Hand-over note: visit to a CNC router builder

They build three-axis routers for sign shops and joiners and need an air-cooled spindle: the motor whose shaft holds the cutter. They want no water or compressed-air lines. They would take 3,000 a year.

What it meets on their machine:
- A split clamp, 70 mm high, for a round body of 80 mm, +0/-0.05. It hangs nose down.
- Simple frequency drives: three-phase, up to 220 V at 400 Hz, voltage rising with frequency, 10 A at most.
- A motor cable with a four-pin M19 x 1 aviation plug: three phases and earth.
- Their stock of ER20 collets to DIN 6499, for shanks of 1 to 13 mm. Spare nuts are M25 x 1.5.

What it must do:
- Give at least 1.8 kW at the cutter, and reach at least 20,000 rpm.
- Take 300 N sideways at the collet nut, 300 N in a plunge, and 100 N of pull from up-cut cutters.
- Run out no more than 0.03 mm in the nose taper.
- Work full shifts, mostly above 15,000 rpm with some slow drilling, in rooms up to 35 °C. The air carries wood dust and aluminium chips, which must not reach windings or bearings.
- Weigh no more than 6.5 kg, and measure no more than 370 mm overall without the plug.
- Keep fingers off anything that turns inside, and survive a 100 N sideways tug on the plug.
- Let the operator change cutters with open spanners.

Works cost should stay under 240 euros.

On our side: we are a small-motor maker with our own winding and grinding. Our grinders hold a journal within 0.006 mm, no better. Plastic mouldings must come from plain open-and-shut tools.

# The design

I start with torque. 1.8 kW at 20,000 rpm is 1,800 / 2,094 rad/s = 0.86 N m, so I design for 0.87 N m. At 400 Hz a two-pole field turns at 24,000 rpm; four poles would give 12,000 and miss the speed. A magnet rotor would be smaller, but it wants a drive that follows its position, and these drives only raise voltage with frequency. So it is a two-pole induction motor. With about 5% slip it turns at 22,800 rpm; I rate it at 2.2 kW, reckoned at the field's 24,000.

The 80 mm body has to hold a motor and an air passage. I give the stator 62 mm outside, a 32 mm bore and a 105 mm stack. The rotor is 31.4 mm across, so the air gap is 0.3 mm. The pull on its surface is 0.87 / (0.0157 m x 0.01036 m²) = 5.3 kPa, moderate for an air-cooled machine. A 150 mm stack would bring that down to 3.7 kPa, but the spindle would grow from 331 to 376 mm, over the limit.

**Air past the winding, not through it**

Blowing air through the motor cools best and fills the winding with dust. Fins outside would cool too, but the clamp needs a plain round. So the air runs between two skins: an aluminium housing with twelve ribs, and a stainless sleeve, 80 mm outside and 76 mm inside, that the clamp grips. The ducts are 3.5 mm deep and total about 500 mm².

The housing is extruded 6063-T6, turned, bored and tapped. The ribs come free with the section, whereas milling twelve ducts 200 mm long in every piece would eat into the 240 euros. In steel it would weigh about 1 kg more and take the spindle from 5.6 kg past 6.5 kg. Four ribs are 10 mm wide to take M4 threads; the other eight are 5.5 mm.

Aluminium grows away from the steel stator: 62 mm x 11e-6 x 100 K = 0.07 mm at 120 °C. I shrink the stator in with 0.09 mm of interference. That fit swells the housing, so the ribs are turned 0.08 mm smaller over the stator, and the sleeve is bonded on with 0.03 mm of play instead of pressed.

A separately powered fan would cool at any speed, but the plug has no pins to feed it. The fan therefore sits on the shaft: 56 mm across, with nine straight radial blades that blow in either sense. It draws through the rear cap and a guarded 38 mm eye in a shroud, and drives the air forward through the ducts. I estimate losses of 330 W and a flow of 11 l/s; that warms the air by 330 / (1.2 x 1,005 x 0.011) = 25 K. Both figures need a test. Fan, shroud and cap are glass-filled mouldings without undercuts.

**Holding the shaft from both sides**

300 N at the nut's face acts 66.5 mm in front of the foremost bearing's middle. With the rear pair 202 mm behind that, the front carries about 400 N and the rear 100 N. Taking the front as a plain hinge, the shaft's worst section is the 18.4 mm groove at the rotor seat, with 15 N m and 25 MPa. Stiffness and trueness, not strength, set the shaft.

Springs alone could preload all the bearings, but with 65 N of spring a 100 N pull would draw the shaft forward. So the front has two 7005 angular contact bearings back to back, rigid both ways, with ground spacers 6 mm long between them. The rear has two 7002 bearings in tandem whose outer rings slide. If the rear were fixed as well, a shaft 60 K warmer would have nowhere to put 170 mm x 12e-6 x 60 = 0.12 mm. Eight springs push the rear rings rearward through a hardened thrust ring, and 0.5 mm to the shoulder in front of it leaves room for the housing to outgrow the shaft.

Both bearing housings are C45 steel. An aluminium bore of 47 mm would open 0.03 mm more than the bearing over 60 K. Our grinders leave 0.006 mm of spread on the journals, too much for a preloaded pair, so bearings are matched to measured journals for 0.002 mm of interference. I stay with steel balls for cost.

Rubbing seals would burn at this speed. A slinger nut clamps the front inner rings and runs in a stepped gap of 0.3 mm inside the threaded retainer; the rear locknut's flange runs in a similar step. Both nuts centre on the ground journals by short plain pilots, because threads alone would let them sit off centre and spoil the balance.

The shaft is 20MnCr5, turned, case-hardened and ground, with the ER20 taper in its nose and 21 mm flats for a spanner. The collet nut has a 30 mm hexagon and an off-centre lip that pulls the collet out on loosening.

**Bought parts and building order**

Bearings, collet, screws, the stator's pin and the four-pin socket are bought. Stator and rotor cores are stamped, and the rotor's aluminium cage is die-cast through its core.

The stator is wound, varnished and shrunk into the housing. A hole is drilled and reamed through one wide rib into the stator's back, a 3 x 10 mm pin goes in, and the sleeve is bonded over it. The rotor is shrunk on the shaft and balanced with nuts and fan fitted, by drilling 4 mm of spare stock on each end ring. Those pieces are marked and come off again. Front housing, bearings, spacers, retainer and slinger nut then go on the shaft, and this unit slides in from the front. The rear housing follows, then springs, thrust ring, rear bearings, locknut, fan and shroud. The leads are soldered to the socket, and four M4 x 55 screws close the cap. Collet and nut go on last.

**Against the brief**

- Clamp: met. The body is 80 mm, +0/-0.05, and the 70 mm clamp fits over the 105 mm stator. It must sit there, not over the bearings.
- Drive: to be tested. I estimate 7.6 A at 0.87 N m, against 10 A.
- Plug: met, M19 x 1 with four pins.
- Collets and nuts: met, ER20 taper and M25 x 1.5 thread. The bore behind the taper is 13.5 mm, so 13 mm shanks fit.
- Power and speed: to be tested. 0.87 N m at 22,800 rpm is 2.1 kW.
- Cutting forces: stress is low at 25 MPa. Tripled for the groove's notch it is 75 MPa, against about 400 MPa that the steel endures in rotating bending. Stiffness is to be tested. The 100 N pull works against the springs' 65 N and leaves 35 N for the front pair. Full plunge plus the springs is 365 N, and a pair frees its idle bearing at roughly 2.8 times its preload. With a light preload, 70 N unmounted and by my estimate 125 N on the journal, that would be 350 N, slightly too little. So the pair is ordered with 95 N unmounted. With the same 55 N from the fit it has 150 N once mounted and holds to 2.8 x 150 = 420 N, but runs warmer. What the fit on the journal adds is a guess, so the mounted preload must be measured: below 365 / 2.8 = 130 N the idle bearing comes free.
- Runout of 0.03 mm: to be tested; taper and journals are ground.
- Full shifts at 35 °C: missed for slow work; to be tested for the rest, including the life of the greased bearings. Below about 8,000 rpm I expect too little air for long cuts. That stays open: the buyer must be asked how long and how hard they drill slowly, and if that overheats the winding, the fan needs a motor and supply of its own. The winding's star point therefore needs a thermal cut-out, which opens at least two phases, takes no pin in the plug and stays open until the drive is switched off. Still to be worked out are its trip temperature, its room in the end turns and whether it stays open below 8,000 rpm, where the drive gives less than 220 / 3 = 73 V; if it closes there, the cutter restarts by itself.
- Dust: to be tested. The winding is outside the air path, but nothing rubs, so the gaps rely on the slingers. The air leaves towards the cutter and stirs chips there, and the ducts need blowing out. The buyer, who wants no compressed-air line, has yet to be asked about both.
- Stator grip when hot: the loosest pair within tolerance has almost no interference left at 120 °C. To be tested. A 3 mm pin through a wide rib into the stator's back, trapped under the sleeve, keeps it from turning. Three times the rated torque puts 3 x 0.87 / 0.031 = 84 N on it, or 12 MPa in shear.
- Mass: met, 5.6 kg against 6.5 kg.
- Length: met, 331 mm from nut to socket, against 370 mm.
- Fingers: met. The cap's slots are 2 mm wide and the ducts' outlets 3.5 mm deep; a test finger is 12 mm thick.
- Tug on the plug: to be tested. Gussets that rise to 9 mm stiffen the cap's eight spokes.
- Cutter change: met, with 21 and 30 mm spanners.
- Cost: not costed. Before release, quotes for 3,000 a year must show whether it stays under 240 euros. The extruded housing, steel-ball bearings and plain moulding tools serve it.

For the buyer: the model that follows doesn't yet have the winding's cut-out. We won't release the spindle until it is in.

design.py (build123d, millimetres) builds the pieces and their assembly, and ends with product, the parts list, where each made piece names the folder of its shop programs. Its other words: bodies: what moves as one, the first standing still; joins: how the copies of a body hold; joints: a tree, each at 0 in the pose drawn; after: joints that move first; stops: copies that meet at the end of a range; order: each copy with the way it comes from, and how far; show: about six seconds of the product at work; stands: false if it is held, hung or bolted down; mounted: what a wall, door or bench holds; comes_out: pulls right out; along: threaded on before the wire is fixed; part_of: the larger machine; in_place: wound, tied or threaded where it sits; yearly: how many are made in a year; spec: the ratings, loads, sizes and flows of such a product; turn: leaves its place by turning; harnesses: wires and cables with their ends, holds and runs, cut to length; tolerances: datums, sizes and fits that matter, by piece. Part 1 of 2:

FILE: design.py
"""Air-cooled router spindle: 80 mm, 2.2 kW, 24,000 rpm, ER20."""
from math import cos, radians, sin, tan

from build123d import *

# Every piece has the spindle's axis as z, nose up. Stations count from the body's front face.

STATOR_FIT = 0.09  # still grips when the aluminium has grown at 120 C
ROTOR_FIT, FAN_FIT = 0.03, 0.05  # interferences
BEARING_FIT = 0.002  # it adds to the preload: bearings are matched to the journals by their marked bores
SLEEVE_PLAY = 0.03  # the sleeve is bonded, so that it and the spigot seats keep their sizes
STATOR_SWELL = 0.08  # the ribs are turned smaller by what the stator's fit swells them
PILOT_PLAY = 0.01  # the shaft's nuts centre on the journals
GAP = 0.3  # air gap and labyrinth gaps
UP = (Align.CENTER, Align.CENTER, Align.MIN)

# Sleeve and ducted housing
BODY_D, SLEEVE_BORE, SLEEVE_L = 80, 76, 230
DUCTS, DUCT_FLOOR_D, DUCT_CORNER, RIB_W = 12, 69, 0.5, 5.5
SCREW_RIB_W = 10
SCREWS, SCREW_R = 4, 34.5
HOUSING_L, STATOR_D, REAR_SPIGOT_D, LAND_L = 200, 62, 61, 28
TAP_DEPTH = 11
TAP_DRILL = {3: 2.5, 4: 3.3}
CLEARANCE = {3: 3.4, 4: 4.5}

# Front housing, retainer and slinger nut
FLANGE_D, FLANGE_T, NOSE_D, NOSE_FACE, NOSE_MOUTH_D = 64, 9, 59, 16, 50.2
LOBE_R, LOBE_W, LOBE_TIP_D, LOBE_BLEND = 34, 12, 79, 4.5
HEAD_BORE, FRONT_HEAD_SEAT = 7.5, 4.5
SLINGER_D, SLINGER_FACE, SLINGER_BEVEL = 49.5, 21, 1.5
PIN_R, PIN_D, PIN_DEPTH, PIN_ANGLE = 17, 3, 4, -12
SPIGOT_L, SPIGOT_PLAY, FRONT_HUB_D, FRONT_HUB_END = 8, 0.02, 56, -27
RETAINER_D, RETAINER_PITCH, RETAINER_L = 50, 1, 7.5
RETAINER_PIN_R, SMALL_PIN_D, SMALL_PIN_DEPTH = 21.8, 2.5, 3
RELIEF_W, RELIEF_DEPTH = 2, 0.3  # run-outs of the grinding wheel
SLINGER_HUB_D, LABYRINTH_D, LABYRINTH_L = 31, 37, 3
SLINGER_PILOT, SLINGER_THREAD_L = 3.5, 9  # shorter than the shaft's neck, which it crosses from one thread to the other

# Bearings: bore, outside, width, ball, balls
B7005 = (25, 47, 12, 6.4, 15)
B7002 = (15, 32, 9, 4.8, 11)
FRONT_BORE, FRONT_OD, FRONT_W = B7005[:3]
REAR_BORE, REAR_OD, REAR_W = B7002[:3]
FRONT_SEAT, REAR_SEAT, SPACER_L, ABUTMENT_D = -24, -193, 6, 41
SEAL_T, SEAL_GAP = 0.6, 0.15  # the bearings' own non-contact seals
FRONT_CLAMP = FRONT_SEAT + 2 * FRONT_W + SPACER_L
REAR_CLAMP = REAR_SEAT - 2 * REAR_W
RETAINER_FACE = FRONT_CLAMP + RETAINER_L

# Motor: 18 stator slots, 16 cast aluminium rotor bars, two poles; 2.2 kW at about 5% slip
CORE_FRONT, STACK, STATOR_BORE = -48, 105, 32
SLOTS, TOOTH_W, SLOT_MOUTH, SLOT_FROM, SLOT_TO = 18, 2, 1.8, 16.7, 26
LINER_T, WEDGE_T, WEDGE_BEND, WEDGE_LAP, CUFF = 0.2, 0.2, 0.2, 3, 2
END_TURN_L, END_TURN_BORE, END_TURN_D = 16, 34.4, 58
BARS, BAR_D, BAR_R, SKEW = 16, 3.7, 13.5, 360 / SLOTS  # skewed by one stator slot
END_RING_D, END_RING_BORE, END_RING_L, END_RING_DRAFT = 31, 22, 8, 1.5
BALANCE_L = 4  # stock on each end ring, drilled to balance the rotor on its shaft
STATOR_PIN_D, STATOR_PIN_L, STATOR_PIN_FOOT = 3, 10, 27.7  # it stands behind a tooth and ends 0.3 under the sleeve
CORE_REAR = CORE_FRONT - STACK
SLOT_LEAN = 180 / SLOTS
SLOT_CENTRE = (SLOT_TO + TOOTH_W / 2) / (1 + sin(radians(SLOT_LEAN)))  # of the slot's round floor
ROTOR_D = STATOR_BORE - 2 * GAP

# Shaft
SHAFT_END, NOSE_THREAD_FROM, NECK_FROM, NECK_D = 54.5, 36.5, 24, 23
NOSE_THREAD, NOSE_PITCH = 25, 1.5  # M25 x 1.5 of DIN 6499 ER20
FLATS_AF, FLATS_FROM, FLATS_TO, SHAFT_ANGLE = 21, 25.5, 35.5, 77
ER_D, ER_ANGLE, TOOL_ROOM_D, TOOL_ROOM_L = 20, 8, 13.5, 36  # DIN 6499 ER20 taper
COLLAR_D, COLLAR_L, SHOULDER_D, ROTOR_BORE, TAIL_D, LEAD_IN = 30, 6, 21.5, 19, 18.5, 0.5
REAR_PITCH, FAN_SEAT, FAN_SEAT_D, FAN_SEAT_AF, FAN_HUB_L = 1, -220, 10, 8, 6
TAPER_L = (ER_D - TOOL_ROOM_D) / 2 / tan(radians(ER_ANGLE))
SHAFT_TAIL = FAN_SEAT - FAN_HUB_L  # the fan's washer is drawn up against steel

# Rear housing and preload
REAR_HUB_D, REAR_HUB_FRONT, REAR_HUB_END, REAR_FLANGE_T = 42, -177, -218, 5
REAR_LOBE_W, REAR_LOBE_TIP_D, REAR_LOBE_ANGLE = 6.5, 75.4, 360 / DUCTS
LEAD_R, LEAD_D, LEAD_ANGLE, EARTH_ANGLE = 26, 6, 38, 82  # angles from a rear lobe
SPRINGS, SPRING_R, SPRING_D, SPRING_WIRE, SPRING_L, POCKET_D = 8, 13.5, 4.2, 0.5, 10, 4.5
THRUST_BORE, THRUST_T, FLOAT = 22, 3, 0.5
LOCKNUT_L, LOCKNUT_FACE_D, LOCKNUT_PIN_R, LOCKNUT_PILOT, LOCKNUT_THREAD_L = 8.5, 19.5, 11.5, 2, 5
EARTH_DEPTH, LUG_T, LOCK_WASHER_T, FAN_WASHER_T = 8, 0.8, 0.9, 1
REAR_FLANGE = -HOUSING_L - REAR_FLANGE_T
SPRING_SEAT = REAR_SEAT + THRUST_T

# Fan, and the shroud that covers its blades and walls the leads off
FAN_D, FAN_PLATE, FAN_HUB_D, FAN_L, BLADES, BLADE_T, BLADE_FROM, BLADE_ROOT = 56, 2, 15, 9, 9, 1.6, 11, 0.6
SHROUD_T, SHROUD_SEAT_D, SHROUD_RIM_BORE, SHROUD_PLAY, SHROUD_ANGLE = 2, 77.2, 70, 0.2, 180 / SCREWS
EYE_RS, EYE_SLOT_W, EYE_SPOKES, SHROUD_RIB = (9.2, 16.3), 5.5, 12, 1.6  # the guarded eye, 38 across
CHANNEL_W, CHANNEL_L, SCREW_GUIDE_L = 7.4, 13, 12
TIE_R, TIE_ANGLE, TIE_SLOT, TIE_PITCH = 31.8, 30, (2, 3.5), 4
LEADS, EARTH = REAR_LOBE_ANGLE + LEAD_ANGLE, REAR_LOBE_ANGLE + EARTH_ANGLE

# Rear cap and socket
CAP_L, CAP_ROUND, DRAFT = 26, 8, 1
VENT_RS, VENT_W, SPOKES, SPOKE_W = (12.5, 16.5, 20.5, 24.5), 2, 8, 3
CAP_HEAD_DEPTH = 8.5
CAP_WALL, BOSS_D, RING_RIB_BORE = 3, 11.5, 52
GUSSET_FROM, GUSSET_H, GUSSET_T = 15.6, 9, 1.8  # they leave room for a box spanner on the socket's nuts
SOCKET_D, SOCKET_FLANGE_D, SOCKET_FLANGE_T, SOCKET_OUT, SOCKET_BORE = 19, 22, 1.5, 8.5, 16  # aviation socket, M19 x 1
SOCKET_PIN_R, SOCKET_PIN_D, SOCKET_ANGLE = 4, 2.2, 45
SOCKET_AF, SOCKET_PLAY, SOCKET_IN, SOCKET_CUP, SOCKET_NUT_AF, SOCKET_NUT_T = 18, 0.2, 8, 4, 22, 2
TAG_T, TAG_W, TAG_R, TAG_ANGLE = 0.5, 4, 16, 180 - 180 / SPOKES
CUP_SLEEVE_D, CUP_SLEEVE_L = 3.2, 7
CAP_END = -SLEEVE_L - CAP_L
CAP_FLOOR = CAP_END + CAP_WALL

# Collet, DIN 6499-B ER20, and its nut
COLLET_BORE, SLITS, SLIT_W = 5, 8, 0.4
COLLET_L, COLLET_D, COLLET_GAUGE, SEAT_ANGLE, COLLET_CONE_L = 31.5, 21, 11.2, 30, 4.8
GROOVE_D, GROOVE_W, SLIT_L, COLLET_RELIEF_D, COLLET_RELIEF_L = 17.4, 2.8, 27.5, 8, 12
NUT_D, NUT_L, NUT_FACE, NUT_AF, HEX_L, NUT_MOUTH_D, NUT_CROWN_D, NUT_CROWN_L = 34, 22.5, 66.5, 30, 8.5, 16, 25, 3.5
LIP_D, LIP_OFFSET, LIP_LEAD_IN, NUT_THREAD_L = 20.7, 0.9, 0.3, 12  # the collet springs 0.3 to pass the lip
LIP_W, LIP_PLAY = 1.4, 0.4  # 1 mm stays free behind the lip, of which the closing collet takes 0.87
TRIM_D, TRIM_DEPTH, TRIM_R, TRIM_ANGLE = 2, 4.7, 14.6, 15  # two holes that balance the lip
COLLET_FACE = SHAFT_END + COLLET_GAUGE


def cone(d, length, angle):
    """The diameter that a cone of d has grown to after length."""
    return d + 2 * length * tan(radians(angle))


def polar(r, angle):
    return r * cos(radians(angle)), r * sin(radians(angle))


def half_section(outside, inside):
    Polygon(*[(d / 2, z) for d, z in outside + inside[::-1]], align=None)


def ring_faces(d, bore, length, edge):
    """Outside and bore of a plain ring with chamfered edges."""
    return ([(d - 2 * edge, length), (d, length - edge), (d, edge), (d - 2 * edge, 0)],
            [(bore + 2 * edge, length), (bore, length - edge), (bore, edge), (bore + 2 * edge, 0)])


def relief(d, shoulder, way, inside=False):
    """The corners of a run-out groove, from a ground diameter to its shoulder; way points away from the shoulder."""
    root = d + 2 * RELIEF_DEPTH * (1 if inside else -1)
    return [(d, shoulder + way * RELIEF_W), (root, shoulder + way * RELIEF_W), (root, shoulder)][::way]


def piloted_bore(journal, pilot, d, thread_length, length):
    """The bore of a shaft nut: thread, run-out, and a plain pilot at the clamping face."""
    seat, run_out = journal + PILOT_PLAY, length - thread_length
    return [(d + 0.4, length), (d, length - 0.2), (d, run_out), (d + 0.4, run_out), (d + 0.4, pilot), (seat, pilot), (seat, 0.2), (d + 0.4, 0)]


def blind_hole(d, depth, tap_drill=None):
    """A hole along -z with the drill's point; a tapped one is drilled three pitches deeper."""
    drill, full = (tap_drill, depth + 3 * (d - tap_drill)) if tap_drill else (d, depth)
    with BuildPart() as hole:
        with BuildSketch(Plane.XZ):
            steps = [(d, 0), (d, -depth), (drill, -depth)] if tap_drill else [(d, 0)]
            half_section(steps + [(drill, -full)], [(0, 0), (0, -full - drill / 2 * tan(radians(31)))])
        revolve(axis=Axis.Z)
    return hole.part


SLEEVE = ([(BODY_D - 0.8, 0), (BODY_D, -0.4), (BODY_D, 0.4 - SLEEVE_L), (BODY_D - 0.8, -SLEEVE_L)],
          [(SLEEVE_BORE + 0.8, 0), (SLEEVE_BORE, -0.4), (SLEEVE_BORE, SHROUD_T - SLEEVE_L), (SHROUD_SEAT_D, SHROUD_T - SLEEVE_L), (SHROUD_SEAT_D, -SLEEVE_L)])

HOUSING_D = SLEEVE_BORE - SLEEVE_PLAY
WAIST = [(HOUSING_D, -LAND_L), (HOUSING_D - STATOR_SWELL, CORE_FRONT), (HOUSING_D - STATOR_SWELL, CORE_REAR), (HOUSING_D, LAND_L - HOUSING_L)]
HOUSING = ([(HOUSING_D - 0.6, 0), (HOUSING_D, -0.3), *WAIST, (HOUSING_D, -HOUSING_L + 1), (HOUSING_D - 0.6, -HOUSING_L)],
           [(STATOR_D + 0.6, 0), (STATOR_D, -0.3), (STATOR_D, CORE_REAR), (REAR_SPIGOT_D, CORE_REAR),
            (REAR_SPIGOT_D, -HOUSING_L + 0.3), (REAR_SPIGOT_D + 0.6, -HOUSING_L)])

FRONT_SPIGOT, REAR_SPIGOT = STATOR_D - SPIGOT_PLAY, REAR_SPIGOT_D - SPIGOT_PLAY
FRONT_HOUSING = (
    [(NOSE_D - 1, NOSE_FACE), (NOSE_D, NOSE_FACE - 0.5), (NOSE_D, FLANGE_T + 0.5), (NOSE_D + 1, FLANGE_T),
     (LOBE_TIP_D, FLANGE_T), (LOBE_TIP_D, 0), *relief(FRONT_SPIGOT, 0, -1), (FRONT_SPIGOT, 0.5 - SPIGOT_L),
     (FRONT_SPIGOT - 1, -SPIGOT_L), (FRONT_HUB_D, -SPIGOT_L), (FRONT_HUB_D, FRONT_HUB_END + 1), (FRONT_HUB_D - 2, FRONT_HUB_END)],
    [(NOSE_MOUTH_D, NOSE_FACE), (NOSE_MOUTH_D, RETAINER_FACE), (RETAINER_D, RETAINER_FACE), (RETAINER_D, FRONT_CLAMP + 1),
     (NOSE_MOUTH_D, FRONT_CLAMP + 1), (NOSE_MOUTH_D, FRONT_CLAMP - 1), (FRONT_OD + 1, FRONT_CLAMP - 1), (FRONT_OD, FRONT_CLAMP - 1.5),
     *relief(FRONT_OD, FRONT_SEAT, 1, inside=True), (ABUTMENT_D, FRONT_SEAT), (ABUTMENT_D, FRONT_SEAT - 1),
     (COLLAR_D + 2 * GAP, FRONT_SEAT - 1), (COLLAR_D + 2 * GAP, FRONT_HUB_END)])

RETAINER = (
    [(RETAINER_D - 1.4, RETAINER_L), (RETAINER_D, RETAINER_L - 0.7), (RETAINER_D, 0.7), (RETAINER_D - 1.4, 0)],
    [(LABYRINTH_D + 2 * GAP, RETAINER_L), (LABYRINTH_D + 2 * GAP, RETAINER_L - LABYRINTH_L),
     (SLINGER_HUB_D + 2 * GAP, RETAINER_L - LABYRINTH_L), (SLINGER_HUB_D + 2 * GAP, 1), (ABUTMENT_D, 1), (ABUTMENT_D, 0)])

ROTOR_SEAT_D, FRONT_JOURNAL, REAR_JOURNAL = ROTOR_BORE + ROTOR_FIT, FRONT_BORE + BEARING_FIT, REAR_BORE + BEARING_FIT
SLINGER_L = SLINGER_FACE - FRONT_CLAMP
SLINGER = (
    [(SLINGER_D - 2 * SLINGER_BEVEL, SLINGER_L), (SLINGER_D, SLINGER_L - SLINGER_BEVEL), (SLINGER_D, RETAINER_L + GAP),
     (LABYRINTH_D, RETAINER_L + GAP), (LABYRINTH_D, RETAINER_L + GAP - LABYRINTH_L),
     (SLINGER_HUB_D, RETAINER_L + GAP - LABYRINTH_L), (SLINGER_HUB_D, 0.3), (SLINGER_HUB_D - 0.6, 0)],
    piloted_bore(FRONT_JOURNAL, SLINGER_PILOT, NOSE_THREAD, SLINGER_THREAD_L, SLINGER_L))

INNER_SPACER = ring_faces(COLLAR_D, FRONT_BORE + 0.1, SPACER_L, 0.2)
OUTER_SPACER = ring_faces(FRONT_OD - 0.1, ABUTMENT_D, SPACER_L, 0.2)
THRUST_RING = ring_faces(REAR_OD - 0.2, THRUST_BORE, THRUST_T, 0.2)

FRONT_JOURNAL_END, FRONT_THREAD_END = FRONT_CLAMP + SLINGER_PILOT, SLINGER_FACE - SLINGER_THREAD_L
REAR_JOURNAL_END, REAR_THREAD_END = REAR_CLAMP - LOCKNUT_PILOT, REAR_CLAMP - LOCKNUT_L + LOCKNUT_THREAD_L
SHAFT = (
    [(NECK_D, SHAFT_END), (NOSE_THREAD, SHAFT_END - 1), (NOSE_THREAD, NOSE_THREAD_FROM + 1), (NECK_D, NOSE_THREAD_FROM),
     (NECK_D, NECK_FROM), (NOSE_THREAD, NECK_FROM - 1), (NOSE_THREAD, FRONT_THREAD_END), (NECK_D, FRONT_THREAD_END),
     (NECK_D, FRONT_JOURNAL_END), (FRONT_BORE - 0.3, FRONT_JOURNAL_END), (FRONT_JOURNAL, FRONT_JOURNAL_END - LEAD_IN),
     *relief(FRONT_JOURNAL, FRONT_SEAT, 1), (COLLAR_D, FRONT_SEAT), (COLLAR_D, FRONT_SEAT - COLLAR_L), (SHOULDER_D, FRONT_SEAT - 2 * COLLAR_L),
     (SHOULDER_D, CORE_FRONT), *relief(ROTOR_SEAT_D, CORE_FRONT, -1), (ROTOR_SEAT_D, CORE_REAR), (TAIL_D, CORE_REAR - 2),
     (TAIL_D, REAR_SEAT), *relief(REAR_JOURNAL, REAR_SEAT, -1),
     (REAR_JOURNAL, REAR_JOURNAL_END + LEAD_IN), (REAR_BORE - 0.3, REAR_JOURNAL_END),
     (REAR_BORE - 1.5, REAR_JOURNAL_END), (REAR_BORE - 1.5, REAR_THREAD_END), (REAR_BORE, REAR_THREAD_END),
     (REAR_BORE, FAN_SEAT + 0.7), (REAR_BORE - 1.4, FAN_SEAT), (FAN_SEAT_D, FAN_SEAT),
     (FAN_SEAT_D, SHAFT_TAIL + 0.5), (FAN_SEAT_D - 1, SHAFT_TAIL)],
    [(ER_D, SHAFT_END), (TOOL_ROOM_D, SHAFT_END - TAPER_L), (TOOL_ROOM_D, SHAFT_END - TOOL_ROOM_L),
     (0, SHAFT_END - TOOL_ROOM_L - TOOL_ROOM_D / 2 * tan(radians(20))), (0, SHAFT_TAIL)])

REAR_BORE_D = REAR_OD + 0.02  # the rear bearings slide in it
REAR_STEP = REAR_HUB_END + LABYRINTH_L
REAR_HOUSING = (
    [(REAR_HUB_D - 2, REAR_HUB_FRONT), (REAR_HUB_D, REAR_HUB_FRONT - 1), (REAR_HUB_D, SPIGOT_L - HOUSING_L),
     (REAR_SPIGOT_D - 1, SPIGOT_L - HOUSING_L), (REAR_SPIGOT, SPIGOT_L - HOUSING_L - 0.5),
     *relief(REAR_SPIGOT, -HOUSING_L, 1), (REAR_LOBE_TIP_D, -HOUSING_L), (REAR_LOBE_TIP_D, REAR_FLANGE),
     (REAR_HUB_D, REAR_FLANGE), (REAR_HUB_D, REAR_HUB_END + 1), (REAR_HUB_D - 2, REAR_HUB_END)],
    [(TAIL_D + 2 * GAP, REAR_HUB_FRONT), (TAIL_D + 2 * GAP, SPRING_SEAT + FLOAT), *relief(REAR_BORE_D, SPRING_SEAT + FLOAT, -1, inside=True),
     (REAR_BORE_D, REAR_STEP + 0.5), (REAR_BORE_D + 1, REAR_STEP), (LABYRINTH_D + 2 * GAP, REAR_STEP), (LABYRINTH_D + 2 * GAP, REAR_HUB_END)])

LOCKNUT_D, LOCKNUT_FLANGE = REAR_OD - 2 * GAP, REAR_CLAMP - REAR_STEP + FLOAT + GAP
LOCKNUT = (
    [(LABYRINTH_D - 1, LOCKNUT_L), (LABYRINTH_D, LOCKNUT_L - 0.5), (LABYRINTH_D, LOCKNUT_FLANGE), (LOCKNUT_D, LOCKNUT_FLANGE),
     (LOCKNUT_D, 1), (LOCKNUT_FACE_D, 1), (LOCKNUT_FACE_D, 0)],
    piloted_bore(REAR_JOURNAL, LOCKNUT_PILOT, REAR_BORE, LOCKNUT_THREAD_L, LOCKNUT_L))

SHROUD_D, SHROUD_RIM_D = BODY_D - 2 * CAP_WALL - 2 * SHROUD_PLAY, SHROUD_SEAT_D - SHROUD_PLAY
SHROUD = ([(SHROUD_RIM_D, SHROUD_T), (SHROUD_RIM_D, 0), (SHROUD_D, 0), (SHROUD_D, -SHROUD_T)],
          [(SHROUD_RIM_BORE, SHROUD_T), (SHROUD_RIM_BORE, 0), (0, 0), (0, -SHROUD_T)])

CAGE_END = END_RING_L + BALANCE_L
END_RING = ([(cone(END_RING_D, -CAGE_END, END_RING_DRAFT), CAGE_END), (END_RING_D, 0)],
            [(cone(END_RING_BORE, CAGE_END, 2 * END_RING_DRAFT), CAGE_END), (END_RING_BORE, 0)])

COLLET_FRONT_D = cone(COLLET_D, -COLLET_CONE_L, SEAT_ANGLE)
GROOVE_END = COLLET_CONE_L + GROOVE_W
COLLET = (
    [(COLLET_FRONT_D, 0), (COLLET_D, -COLLET_CONE_L), (GROOVE_D, -COLLET_CONE_L), (GROOVE_D, -GROOVE_END),
     (cone(ER_D, COLLET_GAUGE - GROOVE_END, ER_ANGLE), -GROOVE_END), (cone(ER_D, COLLET_GAUGE - COLLET_L, ER_ANGLE), -COLLET_L)],
    [(COLLET_BORE, 0), (COLLET_BORE, COLLET_RELIEF_L - COLLET_L + 0.5), (COLLET_RELIEF_D, COLLET_RELIEF_L - COLLET_L),
     (COLLET_RELIEF_D, -COLLET_L)])

SEAT_APEX = COLLET_FACE - NUT_FACE  # where the collet's face lies in the nut
RECESS_D = COLLET_D + 0.3
SEAT_FROM, SEAT_TO = (SEAT_APEX - (d - COLLET_FRONT_D) / 2 / tan(radians(SEAT_ANGLE)) for d in (NUT_MOUTH_D, COLLET_D))
LIP_FROM = SEAT_APEX - COLLET_CONE_L - LIP_PLAY
LIP_BORE = LIP_D - 2 * LIP_OFFSET
TRIM_HOLES = [polar(TRIM_R, 180 + side * TRIM_ANGLE) for side in (-1, 1)]
NUT = (
    [(NUT_CROWN_D, 0), (NUT_D, -NUT_CROWN_L), (NUT_D, 1 - NUT_L), (NUT_D - 2, -NUT_L)],
    [(NUT_MOUTH_D + 0.6, 0), (NUT_MOUTH_D, -0.3), (NUT_MOUTH_D, SEAT_FROM), (COLLET_D, SEAT_TO), (RECESS_D, SEAT_TO), (RECESS_D, LIP_FROM),
     (LIP_BORE, LIP_FROM), (LIP_BORE, LIP_FROM - LIP_W), (NOSE_THREAD + 0.4, LIP_FROM - LIP_W),
     (NOSE_THREAD + 0.4, NUT_THREAD_L - NUT_L), (NOSE_THREAD, NUT_THREAD_L - NUT_L), (NOSE_THREAD, 0.2 - NUT_L), (NOSE_THREAD + 0.4, -NUT_L)])


def make_ring(faces):
    with BuildPart() as ring:
        with BuildSketch(Plane.XZ):
            half_section(*faces)
        revolve(axis=Axis.Z)
    return ring.part


def make_sleeve():
    return make_ring(SLEEVE)


def make_inner_spacer():
    return make_ring(INNER_SPACER)


def make_outer_spacer():
    return make_ring(OUTER_SPACER)


def make_thrust_ring():
    return make_ring(THRUST_RING)


def ribbed_section(d):
    """The extrusion's outline: twelve ribs, of which every third is wide enough for an M4."""
    with BuildSketch() as section:
        with PolarLocations(0, DUCTS):
            Rectangle(d, RIB_W, align=(Align.MIN, Align.CENTER))
        with PolarLocations(0, SCREWS):
            Rectangle(d, SCREW_RIB_W, align=(Align.MIN, Align.CENTER))
        Circle(DUCT_FLOOR_D / 2)
        Circle(d / 2, mode=Mode.INTERSECT)
        fillet([v for v in section.vertices() if Vector(v).length < DUCT_FLOOR_D / 2 + 0.1], DUCT_CORNER)
    return section.sketch


def make_housing():
    with BuildPart() as housing:
        with BuildSketch(Plane.XZ):
            half_section(*HOUSING)
        revolve(axis=Axis.Z)
        extrude(ribbed_section(BODY_D), amount=HOUSING_L, dir=(0, 0, -1), mode=Mode.INTERSECT)
        with Locations(Pos(0, BODY_D / 2, CORE_REAR + STACK / 2) * Rot(-90, 0, 0)):  # the stator's pin, through a wide rib
            add(blind_hole(STATOR_PIN_D, BODY_D / 2 - STATOR_PIN_FOOT), mode=Mode.SUBTRACT)
        with PolarLocations(SCREW_R, SCREWS):
            add(blind_hole(4, TAP_DEPTH, TAP_DRILL[4]), mode=Mode.SUBTRACT)
        with Locations((0, 0, -HOUSING_L)):
            for size, angle in ((4, 0), (3, REAR_LOBE_ANGLE)):
                with PolarLocations(SCREW_R, SCREWS, angle):
                    add(blind_hole(size, TAP_DEPTH, TAP_DRILL[size]), rotation=(180, 0, 0), mode=Mode.SUBTRACT)
    return housing.part


def front_flange():
    with BuildSketch() as flange:
        Circle(FLANGE_D / 2)
        with PolarLocations(LOBE_R, SCREWS):
            Circle(LOBE_W / 2)
        fillet([v for v in flange.vertices() if abs(Vector(v).length - FLANGE_D / 2) < 0.01], LOBE_BLEND)
    return flange.sketch


def make_front_housing():
    with BuildPart() as housing:
        with BuildSketch(Plane.XZ):
            half_section(*FRONT_HOUSING)
        revolve(axis=Axis.Z)
        extrude(front_flange(), amount=-FRONT_HUB_END, both=True, mode=Mode.INTERSECT)
        with Locations((0, 0, FLANGE_T)), PolarLocations(SCREW_R, SCREWS):
            CounterBoreHole(CLEARANCE[4] / 2, HEAD_BORE / 2, FLANGE_T - FRONT_HEAD_SEAT, FLANGE_T)
    return housing.part


def rear_flange():
    with BuildSketch() as flange:
        Circle(FLANGE_D / 2)
        with PolarLocations(0, SCREWS):
            Rectangle(BODY_D / 2, REAR_LOBE_W, align=(Align.MIN, Align.CENTER))
        fillet([v for v in flange.vertices() if abs(Vector(v).length - FLANGE_D / 2) < 0.01], LOBE_BLEND)
    return flange.sketch


def make_rear_housing():
    with BuildPart() as housing:
        with BuildSketch(Plane.XZ):
            half_section(*REAR_HOUSING)
        revolve(axis=Axis.Z)
        extrude(rear_flange(), amount=SLEEVE_L, dir=(0, 0, -1), mode=Mode.INTERSECT)
        with Locations((0, 0, REAR_FLANGE)):
            with PolarLocations(SCREW_R, SCREWS):
                Hole(CLEARANCE[3] / 2)
            with Locations(polar(LEAD_R, LEAD_ANGLE)):
                Hole(LEAD_D / 2)
            with Locations(polar(LEAD_R, EARTH_ANGLE)):
                add(blind_hole(4, EARTH_DEPTH, TAP_DRILL[4]), rotation=(180, 0, 0), mode=Mode.SUBTRACT)
        with Locations((0, 0, SPRING_SEAT)), PolarLocations(SPRING_R, SPRINGS):
            Cylinder(POCKET_D / 2, SPRING_L, align=UP, mode=Mode.SUBTRACT)
    return housing.part


def make_retainer():
    with BuildPart() as retainer:
        with BuildSketch(Plane.XZ):
            half_section(*RETAINER)
        revolve(axis=Axis.Z)
        with Locations((0, 0, RETAINER_L)), PolarLocations(RETAINER_PIN_R, 2):
            add(blind_hole(SMALL_PIN_D, SMALL_PIN_DEPTH), mode=Mode.SUBTRACT)
    return retainer.part


def shaft_nut(faces, length, pin_r):
    with BuildPart() as nut:
        with BuildSketch(Plane.XZ):
            half_section(*faces)
        revolve(axis=Axis.Z)
        with Locations((0, 0, length)), PolarLocations(pin_r, 2):
            add(blind_hole(PIN_D, PIN_DEPTH), mode=Mode.SUBTRACT)
    return nut.part


def make_slinger_nut():
    return shaft_nut(SLINGER, SLINGER_L, PIN_R)


def make_locknut():
    return shaft_nut(LOCKNUT, LOCKNUT_L, LOCKNUT_PIN_R)


def make_shaft():
    with BuildPart() as shaft:
        with BuildSketch(Plane.XZ):
            half_section(*SHAFT)
        revolve(axis=Axis.Z)
        for across, start, end in ((FLATS_AF, FLATS_FROM, FLATS_TO), (FAN_SEAT_AF, SHAFT_TAIL, FAN_SEAT)):
            with Locations((0, 0, start)), PolarLocations(across / 2, 2):
                Box(across, across, end - start, align=(Align.MIN, Align.CENTER, Align.MIN), mode=Mode.SUBTRACT)
        with Locations((0, 0, SHAFT_TAIL)):
            add(blind_hole(4, TAP_DEPTH, TAP_DRILL[4]), rotation=(180, 0, 0), mode=Mode.SUBTRACT)
    return shaft.part


def slot_section(start, inset=0):
    """One stator slot between parallel teeth, along +x from start to its round floor."""
    lean = radians(SLOT_LEAN)
    x, y = polar(SLOT_TO - SLOT_CENTRE - inset, 90 + SLOT_LEAN)
    mouth = start * tan(lean) - (TOOTH_W / 2 + inset) / cos(lean)
    with BuildSketch() as slot:
        with BuildLine():
            floor = ThreePointArc((SLOT_CENTRE + x, -y), (SLOT_TO - inset, 0), (SLOT_CENTRE + x, y))
            Polyline(floor @ 1, (start, mouth), (start, -mouth), floor @ 0)
        make_face()
    return slot.sketch


def make_stator_core(stock=0):
    with BuildPart() as core:
        with BuildSketch():
            Circle((STATOR_D + STATOR_FIT) / 2 + stock)
            Circle(STATOR_BORE / 2 - stock, mode=Mode.SUBTRACT)
            with PolarLocations(0, SLOTS):
                add(slot_section(SLOT_FROM), mode=Mode.SUBTRACT)
            with PolarLocations(STATOR_BORE / 2, SLOTS):
                Rectangle(3, SLOT_MOUTH, mode=Mode.SUBTRACT)
        extrude(amount=STACK)
        if not stock:  # the pin's hole is drilled last, through the housing
            with Locations(Pos(0, BODY_D / 2, STACK / 2) * Rot(-90, 0, 0)):
                add(blind_hole(STATOR_PIN_D, BODY_D / 2 - STATOR_PIN_FOOT), mode=Mode.SUBTRACT)
    return core.part


def make_slot_liner():
    with BuildPart() as liner:
        with BuildSketch(Plane.XY.offset(-CUFF)):
            add(slot_section(SLOT_FROM + 0.1))
            add(slot_section(SLOT_FROM, LINER_T), mode=Mode.SUBTRACT)
        extrude(amount=STACK + 2 * CUFF)
    return liner.part


def wedge_section(inset):
    """The mouth end of a lined slot, as far as the wedge reaches."""
    with BuildSketch() as section:
        add(slot_section(SLOT_FROM + inset, LINER_T + inset))
        fillet(section.vertices().group_by(Axis.X)[0], WEDGE_BEND + WEDGE_T - inset)
        Rectangle(2 * (SLOT_FROM + WEDGE_LAP), STATOR_D, mode=Mode.INTERSECT)
    return section.sketch


def make_slot_wedge():
    """A channel that wraps the wires and laps the liner on both sides."""
    with BuildPart() as wedge:
        with BuildSketch(Plane.XY.offset(-CUFF)):
            add(wedge_section(0))
            add(wedge_section(WEDGE_T), mode=Mode.SUBTRACT)
        extrude(amount=STACK + 2 * CUFF)
    return wedge.part


def make_winding():
    """Three phases with their star point, phase papers and lacing, as one body."""
    wires = wedge_section(WEDGE_T) + slot_section(SLOT_FROM + WEDGE_LAP, LINER_T)
    with BuildPart() as winding:
        with BuildSketch(Plane.XY.offset(-CUFF)):
            with PolarLocations(0, SLOTS):
                add(wires)
        extrude(amount=STACK + 2 * CUFF)
        with BuildSketch(Plane.XZ) as turns:  # the laced end turns
            with Locations(((END_TURN_D + END_TURN_BORE) / 4, STACK / 2)), GridLocations(0, STACK + 2 * CUFF + END_TURN_L, 1, 2):
                Rectangle((END_TURN_D - END_TURN_BORE) / 2, END_TURN_L)
            levels = turns.vertices().group_by(Axis.Y)
            fillet(levels[0] + levels[-1], 3)
        revolve(axis=Axis.Z)
    return winding.part


def rotor_bar():
    with BuildSketch() as section:
        with Locations((BAR_R, 0)):
            Circle(BAR_D / 2)
    return Solid.extrude_linear_with_rotation(section.face(), (0, 0, 0), (0, 0, STACK), SKEW)


def make_rotor_core(stock=0, bore_stock=0):
    bar = rotor_bar()
    with BuildPart() as core:
        with BuildSketch():
            Circle(ROTOR_D / 2 + stock)
            Circle(ROTOR_BORE / 2 - bore_stock, mode=Mode.SUBTRACT)
        extrude(amount=STACK)
        with PolarLocations(0, BARS):
            add(bar, mode=Mode.SUBTRACT)
    return core.part


def end_rings():
    with BuildPart() as rings:
        with Locations(Pos(0, 0, STACK), Rot(180, 0, 0)):
            add(make_ring(END_RING))
    return rings.part


def make_rotor_cage():
    """Bars and end rings, die-cast through the core in one shot."""
    bar = rotor_bar()
    with BuildPart() as cage:
        add(end_rings())
        with PolarLocations(0, BARS):
            add(bar)
    return cage.part


def make_spring():
    return make_ring(([(SPRING_D, SPRING_L), (SPRING_D, 0)], [(SPRING_D - 2 * SPRING_WIRE, SPRING_L), (SPRING_D - 2 * SPRING_WIRE, 0)]))


def double_d(d, across, angle=0):
    with BuildSketch() as section:
        Circle(d / 2)
        Rectangle(across, 2 * d, rotation=angle, mode=Mode.INTERSECT)
    return section.sketch


def grille(radii, width, spokes, spoke_width):
    with BuildSketch() as slots:
        for r in reversed(radii):
            Circle(r + width / 2)
            Circle(r - width / 2, mode=Mode.SUBTRACT)
        with PolarLocations(0, spokes // 2, angular_range=180):
            Rectangle(BODY_D, spoke_width, mode=Mode.SUBTRACT)
    return slots.sketch


def make_fan():
    """Radial blades, so that it blows in both senses of turning."""
    with BuildPart() as fan:
        with BuildSketch():
            Circle(FAN_D / 2)
        extrude(amount=-FAN_PLATE)
        with BuildSketch(Plane.XY.offset(-FAN_PLATE)):
            Circle(FAN_HUB_D / 2)
        extrude(amount=FAN_PLATE - FAN_HUB_L, taper=DRAFT)
        with BuildSketch(Plane.XY.offset(-FAN_PLATE)):
            with PolarLocations(BLADE_FROM, BLADES):
                Rectangle(FAN_D / 2 - BLADE_FROM - 0.8, BLADE_T, align=(Align.MIN, Align.CENTER))
        extrude(amount=FAN_PLATE - FAN_L, taper=DRAFT)
        fillet([edge for root in fan.faces().sort_by(SortBy.AREA)[-2:].sort_by(Axis.Z)[0].inner_wires() for edge in root.edges()], BLADE_ROOT)
        with BuildSketch(Plane.XY.offset(-FAN_HUB_L)):
            add(double_d(FAN_SEAT_D - FAN_FIT, FAN_SEAT_AF))
        extrude(amount=FAN_HUB_L, mode=Mode.SUBTRACT)
    return fan.part


def notches(width, angles):
    """Round-ended notches from the screws' circle outward."""
    with BuildSketch() as section:
        with Locations([Rot(0, 0, angle - SHROUD_ANGLE) for angle in angles]):
            SlotCenterPoint((BODY_D / 2, 0), (SCREW_R, 0), width)
    return section.sketch


def make_shroud():
    """Its rim lies in the sleeve under the cap. One channel takes the leads past the fan; four guide the cap's screws past the leads."""
    with BuildPart() as shroud:
        with BuildSketch(Plane.XZ):
            half_section(*SHROUD)
        revolve(axis=Axis.Z)
        for width, angles, d, root, length in ((CHANNEL_W, [LEADS], SLEEVE_BORE - SHROUD_PLAY, 0, CHANNEL_L),
                                               (CLEARANCE[4], around(SCREWS), SHROUD_D - SHROUD_PLAY, -SHROUD_T, -SCREW_GUIDE_L)):
            with BuildSketch(Plane.XY.offset(root)):
                add(notches(width + 2 * SHROUD_RIB, angles))
                add(notches(width, angles), mode=Mode.SUBTRACT)
                Circle(d / 2, mode=Mode.INTERSECT)
            extrude(amount=length, taper=DRAFT / 2)
            extrude(notches(width, angles), amount=SHROUD_T, both=True, mode=Mode.SUBTRACT)
        with BuildSketch():
            add(grille(EYE_RS, EYE_SLOT_W, EYE_SPOKES, SHROUD_RIB))
            with PolarLocations(TIE_R, 1, TIE_ANGLE - SHROUD_ANGLE), GridLocations(TIE_PITCH, 0, 2, 1):
                Rectangle(*TIE_SLOT)
        extrude(amount=-SHROUD_T, mode=Mode.SUBTRACT)
    return shroud.part


def cup(d, depth, corner):
    """A drafted cup-shaped solid that hangs from z = 0."""
    with BuildPart() as body:
        with BuildSketch(Plane.XZ) as side:
            half_section([(d, 0), (cone(d, -depth, DRAFT), -depth)], [(0, 0), (0, -depth)])
            fillet(side.vertices().group_by(Axis.Y)[0].sort_by(Axis.X)[-1], corner)
        revolve(axis=Axis.Z)
    return body.part


def gusset():
    """Stiffens a spoke of the grille against a pull on the plug."""
    end = (RING_RIB_BORE + GUSSET_T) / 2
    with BuildPart() as rib:
        with BuildSketch():
            Rectangle(BODY_D, GUSSET_T)
        extrude(amount=GUSSET_H + 1, taper=DRAFT)
        with BuildSketch(Plane.XZ):
            Polygon((GUSSET_FROM, 0), (end, 0), (end, GUSSET_H), (GUSSET_FROM + 0.1, 0.5), align=None)
        extrude(amount=GUSSET_T, both=True, mode=Mode.INTERSECT)
    return rib.part


def cap_room():
    """The cap's hollow, round the screw bosses, the ring rib and the gussets."""
    floor = CAP_WALL - CAP_L
    with BuildPart() as room:
        add(cup(BODY_D - 2 * CAP_WALL, -floor, CAP_ROUND - CAP_WALL))
        with BuildSketch(Plane.XY.offset(floor)):
            with PolarLocations(SCREW_R, SCREWS):
                Circle(BOSS_D / 2)
        extrude(amount=CAP_HEAD_DEPTH, taper=DRAFT, mode=Mode.SUBTRACT)
        with BuildSketch(Plane.XY.offset(floor)):
            Circle(RING_RIB_BORE / 2 + GUSSET_T)
            Circle(RING_RIB_BORE / 2, mode=Mode.SUBTRACT)
        extrude(amount=GUSSET_H + 1, taper=DRAFT / 2, mode=Mode.SUBTRACT)
        with Locations((0, 0, floor)), PolarLocations(0, SPOKES):
            add(gusset(), mode=Mode.SUBTRACT)
    return room.part


def socket_hole():
    """Its flats keep the socket from turning."""
    return double_d(SOCKET_D + SOCKET_PLAY, SOCKET_AF + SOCKET_PLAY, SOCKET_ANGLE)


def make_cap():
    with BuildPart() as cap:
        add(cup(BODY_D, CAP_L, CAP_ROUND))
        add(cap_room(), mode=Mode.SUBTRACT)
        with BuildSketch(Plane.XY.offset(-CAP_L)):
            add(grille(VENT_RS, VENT_W, SPOKES, SPOKE_W))
            add(socket_hole())
        extrude(amount=CAP_WALL, mode=Mode.SUBTRACT)
        with Locations((0, 0, CAP_HEAD_DEPTH - CAP_L)), PolarLocations(SCREW_R, SCREWS):
            Cone(cone(HEAD_BORE, CAP_HEAD_DEPTH, DRAFT) / 2, HEAD_BORE / 2, CAP_HEAD_DEPTH, align=(Align.CENTER, Align.CENTER, Align.MAX), mode=Mode.SUBTRACT)
            Cylinder(CLEARANCE[4] / 2, CAP_WALL, align=UP, mode=Mode.SUBTRACT)
    return cap.part


def make_collet_nut():
    with BuildPart() as nut:
        with BuildSketch(Plane.XZ):
            half_section(*NUT)
        revolve(axis=Axis.Z)
        with BuildSketch():
            Circle(NUT_D)
            RegularPolygon(NUT_AF / 2, 6, major_radius=False, rotation=30, mode=Mode.SUBTRACT)
        extrude(amount=-HEX_L, mode=Mode.SUBTRACT)
        with Locations((LIP_OFFSET, 0, LIP_FROM - LIP_W)):  # the off-centre lip that draws the collet out
            Cylinder(LIP_D / 2, LIP_W, align=UP, mode=Mode.SUBTRACT)
            Cone(LIP_D / 2 + LIP_LEAD_IN, LIP_D / 2, LIP_LEAD_IN, align=UP, mode=Mode.SUBTRACT)
        with Locations((0, 0, -NUT_L)), Locations(TRIM_HOLES):
            add(blind_hole(TRIM_D, TRIM_DEPTH), rotation=(180, 0, 0), mode=Mode.SUBTRACT)
    return nut.part


# Bought parts

def make_collet():
    with BuildPart() as collet:
        with BuildSketch(Plane.XZ):
            half_section(*COLLET)
        revolve(axis=Axis.Z)
        for start, angle in ((-SLIT_L, 0), (-COLLET_L, 180 / SLITS)):  # slit from both ends in turn
            with Locations((0, 0, start)), PolarLocations(0, SLITS // 2, angle, 180):
                Box(2 * COLLET_D, SLIT_W, SLIT_L, align=UP, mode=Mode.SUBTRACT)
    return collet.part


def make_outer_ring(bore, od, width, ball, balls):
    """Of an angular contact bearing, with its two seals; its thick face, the back, lies on z = 0."""
    pitch = (bore + od) / 2
    with BuildPart() as ring:
        with BuildSketch(Plane.XZ):
            half_section([(od - 1, width), (od, width - 0.5), (od, 0.5), (od - 1, 0)],
                         [(pitch + 0.94 * ball, width), (pitch + 0.94 * ball, width / 2), (pitch + 0.4 * ball, width / 2), (pitch + 0.4 * ball, 0)])
            with Locations((pitch / 2, width / 2)):
                Circle(0.52 * ball, mode=Mode.SUBTRACT)
            with Locations((pitch / 2 - 0.3 * ball + SEAL_GAP, width / 2)), GridLocations(0, width - 2 * SEAL_T, 1, 2):
                Rectangle(0.8 * ball, SEAL_T, align=(Align.MIN, Align.CENTER))
        revolve(axis=Axis.Z)
    return ring.part


def make_inner_ring(bore, od, width, ball, balls):
    """With its balls and cage."""
    pitch = (bore + od) / 2
    with BuildPart() as ring:
        with BuildSketch(Plane.XZ):
            half_section([(pitch - 0.6 * ball, width), (pitch - 0.6 * ball, 0)], [(bore + 1, width), (bore, width - 0.5), (bore, 0.5), (bore + 1, 0)])
            with Locations((pitch / 2, width / 2)):
                Rectangle(0.24 * ball, 1.25 * ball)
        revolve(axis=Axis.Z)
        with Locations((0, 0, width / 2)), PolarLocations(pitch / 2, balls):
            Sphere(ball / 2)
    return ring.part


def make_screw(d, length):
    """ISO 4762."""
    head, key = {3: (5.5, 2.5), 4: (7, 3)}[d]
    with BuildPart() as screw:
        with BuildSketch(Plane.XZ):
            half_section([(0.9 * head, d), (head, 0.9 * d), (head, 0), (d, 0), (d, 0.12 * d - length), (0.76 * d, -length)], [(0, d), (0, -length)])
        revolve(axis=Axis.Z)
        with BuildSketch(Plane.XY.offset(d)):
            RegularPolygon(key / 2, 6, major_radius=False)
        extrude(amount=-0.55 * d, mode=Mode.SUBTRACT)
    return screw.part


def make_fan_screw(d=4, length=10, head=7.6, height=2.2, key=2.5):
    """ISO 7380."""
    with BuildPart() as screw:
        with BuildSketch(Plane.XZ) as side:
            half_section([(head, height), (head, 0), (d, 0), (d, 0.12 * d - length), (0.76 * d, -length)], [(0, height), (0, -length)])
            fillet(side.vertices().group_by(Axis.Y)[-1].sort_by(Axis.X)[-1], 0.85 * height)
        revolve(axis=Axis.Z)
        with BuildSketch(Plane.XY.offset(height)):
            RegularPolygon(key / 2, 6, major_radius=False)
        extrude(amount=-0.6 * height, mode=Mode.SUBTRACT)
    return screw.part


def make_washer(d, bore, thickness):
    return make_ring(([(d, thickness), (d, 0)], [(bore, thickness), (bore, 0)]))


def make_stator_pin(d=STATOR_PIN_D, length=STATOR_PIN_L, edge=0.4):
    """ISO 8734."""
    return make_ring(([(d - 2 * edge, length), (d, length - edge), (d, edge), (d - 2 * edge, 0)], [(0, length), (0, 0)]))


def make_socket_shell():
    """Its flange lies on the cap at z = 0; the plug comes from +z."""
    with BuildPart() as shell:
        with BuildSketch(Plane.XZ):
            half_section([(SOCKET_D - 1, SOCKET_OUT), (SOCKET_D, SOCKET_OUT - 0.5), (SOCKET_D, SOCKET_FLANGE_T), (SOCKET_FLANGE_D, SOCKET_FLANGE_T),
                          (SOCKET_FLANGE_D, 0), (SOCKET_D, 0), (SOCKET_D, -SOCKET_IN)], [(SOCKET_BORE, SOCKET_OUT), (SOCKET_BORE, -SOCKET_IN)])
        revolve(axis=Axis.Z)
        with PolarLocations(SOCKET_AF / 2, 2):
            Box(SOCKET_D, SOCKET_D, SOCKET_IN, align=(Align.MIN, Align.CENTER, Align.MAX), mode=Mode.SUBTRACT)
        with Locations((SOCKET_BORE / 2, 0, 0)):  # the key
            Cylinder(1.2, SOCKET_OUT - 0.5, align=UP)
    return shell.part


def make_socket_insert():
    with BuildPart() as insert:
        with BuildSketch():
            Circle(SOCKET_BORE / 2)
            with PolarLocations(SOCKET_PIN_R, 4, 45):
                Circle(SOCKET_PIN_D / 2, mode=Mode.SUBTRACT)
        extrude(amount=-SOCKET_IN)
    return insert.part


def make_socket_pins():
    with BuildPart() as pins:
        with Locations((0, 0, -SOCKET_IN - SOCKET_CUP)), PolarLocations(SOCKET_PIN_R, 4, 45):
            Cylinder(SOCKET_PIN_D / 2, SOCKET_CUP + SOCKET_IN + SOCKET_OUT - 1.5, align=UP)
        chamfer(pins.edges().group_by(Axis.Z)[-1], 0.5)
    return pins.part


def make_earth_tag():
    with BuildPart() as tag:
        with BuildSketch():
            Circle(SOCKET_NUT_AF / 2 + 0.5)
            Rectangle(TAG_R, TAG_W, align=(Align.MIN, Align.CENTER))
            Circle(SOCKET_D / 2 + 0.1, mode=Mode.SUBTRACT)
        extrude(amount=TAG_T)
    return tag.part


def make_socket_nut():
    with BuildPart() as nut:
        with BuildSketch():
            RegularPolygon(SOCKET_NUT_AF / 2, 6, major_radius=False)
            Circle(SOCKET_D / 2, mode=Mode.SUBTRACT)
        extrude(amount=SOCKET_NUT_T)
    return nut.part


def at(station, angle=0, r=0, reverse=False):
    """A place on the spindle, which lies on its side with the nose toward +x."""
    axis = Plane(origin=(station, 0, BODY_D / 2), x_dir=(0, 1, 0), z_dir=(1, 0, 0)).location
    return axis * Rot(0, 0, angle) * Pos(r, 0, 0) * Rot(180 * reverse, 0, 0)


def around(count, start=0):
    return [start + k * 360 / count for k in range(count)]

if __name__ == "__main__":
    liner, wedge, spring, socket_nut = make_slot_liner(), make_slot_wedge(), make_spring(), make_socket_nut()
    cup_sleeve = make_washer(CUP_SLEEVE_D, SOCKET_PIN_D + 0.05, CUP_SLEEVE_L)
    front_outer, front_inner, rear_outer, rear_inner = (make(*size) for size in (B7005, B7002) for make in (make_outer_ring, make_inner_ring))
    front_screw, rear_screw, cap_screw = make_screw(4, 12), make_screw(3, 12), make_screw(4, 55)
    front_bearings = [at(FRONT_SEAT + FRONT_W, reverse=True), at(FRONT_CLAMP - FRONT_W)]  # back to back: they hold the shaft against push and pull
    rear_bearings = [at(REAR_SEAT, reverse=True), at(REAR_SEAT - REAR_W, reverse=True)]  # in tandem, backs to the springs
    socket = at(CAP_END, SOCKET_ANGLE, reverse=True)
    assembly = Compound(children=[
        at(0) * make_sleeve(),  # Sleeve-1
        at(0) * make_housing(),  # Ducted housing-1
        at(CORE_REAR) * make_stator_core(),  # Stator core-1
        at(CORE_REAR + STACK / 2, 90, STATOR_PIN_FOOT) * Rot(0, 90, 0) * make_stator_pin(),  # Stator pin-1
        *[at(CORE_REAR, a) * liner for a in around(SLOTS)],  # Slot liner
        *[at(CORE_REAR, a) * wedge for a in around(SLOTS)],  # Slot wedge
        at(CORE_REAR) * make_winding(),  # Winding-1
        at(0, SHAFT_ANGLE) * make_shaft(),  # Shaft-1
        at(CORE_REAR) * make_rotor_core(),  # Rotor core-1
        at(CORE_REAR) * make_rotor_cage(),  # Rotor cage-1
        at(0) * make_front_housing(),  # Front housing-1
        *[place * front_outer for place in front_bearings],  # Front bearing outer ring
        *[place * front_inner for place in front_bearings],  # Front bearing inner ring
        at(FRONT_SEAT + FRONT_W) * make_inner_spacer(),  # Inner spacer-1
        at(FRONT_SEAT + FRONT_W) * make_outer_spacer(),  # Outer spacer-1
        at(FRONT_CLAMP) * make_retainer(),  # Retainer-1
        at(FRONT_CLAMP, SHAFT_ANGLE + PIN_ANGLE) * make_slinger_nut(),  # Slinger nut-1
        *[at(FRONT_HEAD_SEAT, a, SCREW_R) * front_screw for a in around(SCREWS)],  # Front screw
        at(0, REAR_LOBE_ANGLE) * make_rear_housing(),  # Rear housing-1
        *[at(REAR_FLANGE, a, SCREW_R, True) * rear_screw for a in around(SCREWS, REAR_LOBE_ANGLE)],  # Rear screw
        at(REAR_FLANGE - LUG_T, REAR_LOBE_ANGLE + EARTH_ANGLE, LEAD_R, True) * make_washer(7.6, 4.1, LOCK_WASHER_T),  # Lock washer-1
        at(REAR_FLANGE - LUG_T - LOCK_WASHER_T, REAR_LOBE_ANGLE + EARTH_ANGLE, LEAD_R, True) * make_screw(4, 8),  # Earth screw-1
        *[at(SPRING_SEAT, a, SPRING_R) * spring for a in around(SPRINGS, REAR_LOBE_ANGLE)],  # Preload spring
        at(REAR_SEAT) * make_thrust_ring(),  # Thrust ring-1
        *[place * rear_outer for place in rear_bearings],  # Rear bearing outer ring
        *[place * rear_inner for place in rear_bearings],  # Rear bearing inner ring
        at(REAR_CLAMP, reverse=True) * make_locknut(),  # Rear locknut-1
        at(FAN_SEAT, SHAFT_ANGLE) * make_fan(),  # Fan-1
        at(SHAFT_TAIL, reverse=True) * make_washer(12, 4.3, FAN_WASHER_T),  # Fan washer-1
        at(SHAFT_TAIL - FAN_WASHER_T, reverse=True) * make_fan_screw(),  # Fan screw-1
        at(-SLEEVE_L, SHROUD_ANGLE) * make_shroud(),  # Fan shroud-1
        at(-SLEEVE_L) * make_cap(),  # Rear cap-1
        *[at(CAP_END + CAP_HEAD_DEPTH, a, SCREW_R, True) * cap_screw for a in around(SCREWS)],  # Cap screw
        socket * make_socket_shell(),  # Socket shell-1
        socket * make_socket_insert(),  # Socket insert-1
        socket * make_socket_pins(),  # Socket pins-1
        *[at(CAP_FLOOR + z) * socket_nut for z in (0, SOCKET_NUT_T + TAG_T)],  # Socket nut
        at(CAP_FLOOR + SOCKET_NUT_T, TAG_ANGLE) * make_earth_tag(),  # Earth tag-1
        *[at(CAP_END + SOCKET_IN, a, SOCKET_PIN_R) * cup_sleeve for a in around(4)],  # Cup sleeve
        at(COLLET_FACE, SHAFT_ANGLE) * make_collet(),  # Collet-1
        at(NUT_FACE, SHAFT_ANGLE) * make_collet_nut(),  # Collet nut-1
    ])


def point(station, angle=0, r=0):
    return [round(v, 2) for v in at(station, angle, r).position]


def way(angle):
    return [0, *(round(v, 3) for v in polar(1, angle))]


def copies(name, count):
    return [f"{name}-{k + 1}" for k in range(count)]


def made(folder, material, finish, **more):
    return {"folder": folder, "material": material, "finish": finish, **more}


def thread(male, d, pitch, start, end):
    return {"male": male, "d": d, "pitch": pitch, "from": [0, 0, start], "to": [0, 0, end]}


def band(d, station, size):
    return {"at": [0, 0, station], "d": d, "size": size}


def put(side, travel, *names):
    return {"put": list(names), "from": side, "travel": travel}


NOSE, TAIL = [1, 0, 0], [-1, 0, 0]
CUPS, LOOP = CAP_END + SOCKET_IN + SOCKET_CUP, -SLEEVE_L - SHROUD_T - 3.2
BEARING = {"material": "bearing steel 100Cr6", "finish": "ground steel"}
FRONT_BEARING = {**BEARING, "bought": "angular contact bearing 7005 2RZ, 25 x 47 x 12, 15 deg, P4, sealed, greased for life, matched DB pair, special preload, 95 N unmounted"}
REAR_BEARING = {**BEARING, "bought": "angular contact bearing 7002 2RZ, 15 x 32 x 9, 15 deg, P4, sealed, greased for life, matched DT pair"}
SOCKET = {"bought": "aviation panel socket M19 x 1, front flange, two flats, 4 pins, 250 V, 10 A"}

product = {
    "name": "Air-cooled CNC router spindle, 80 mm, 2.2 kW, ER20",
    "yearly": 3000,
    "part_of": "CNC router",
    "stands": False,
    "mounted": ["Sleeve-1"],
    "pieces": {
        "Sleeve": made("sleeve", "stainless steel 304", "stainless steel"),
        "Ducted housing": made("housing", "aluminium 6063-T6", "aluminium"),
        "Stator core": made("stator_core", "electrical steel M270-35A", "steel"),
        "Slot liner": made("slot_liner", "aramid paper", "#e8dfc4 plastic"),
        "Slot wedge": made("slot_wedge", "aramid paper", "#e8dfc4 plastic"),
        "Winding": made("winding", "copper winding", "copper"),
        "Shaft": made("shaft", "case-hardening steel 20MnCr5", "ground steel", threads=[
            thread(True, NOSE_THREAD, NOSE_PITCH, NOSE_THREAD_FROM, SHAFT_END),
            thread(True, NOSE_THREAD, NOSE_PITCH, FRONT_THREAD_END, NECK_FROM),
            thread(True, REAR_BORE, REAR_PITCH, FAN_SEAT, REAR_THREAD_END)]),
        "Rotor core": made("rotor_core", "electrical steel M270-35A", "steel"),
        "Rotor cage": made("rotor_cage", "aluminium A380", "aluminium"),
        "Front housing": made("front_housing", "steel C45", "nickel", threads=[thread(False, RETAINER_D, RETAINER_PITCH, FRONT_CLAMP + 1, RETAINER_FACE)]),
        "Inner spacer": made("inner_spacer", "bearing steel 100Cr6", "ground steel"),
        "Outer spacer": made("outer_spacer", "bearing steel 100Cr6", "ground steel"),
        "Retainer": made("retainer", "steel C45", "zinc steel", threads=[thread(True, RETAINER_D, RETAINER_PITCH, 0, RETAINER_L)]),
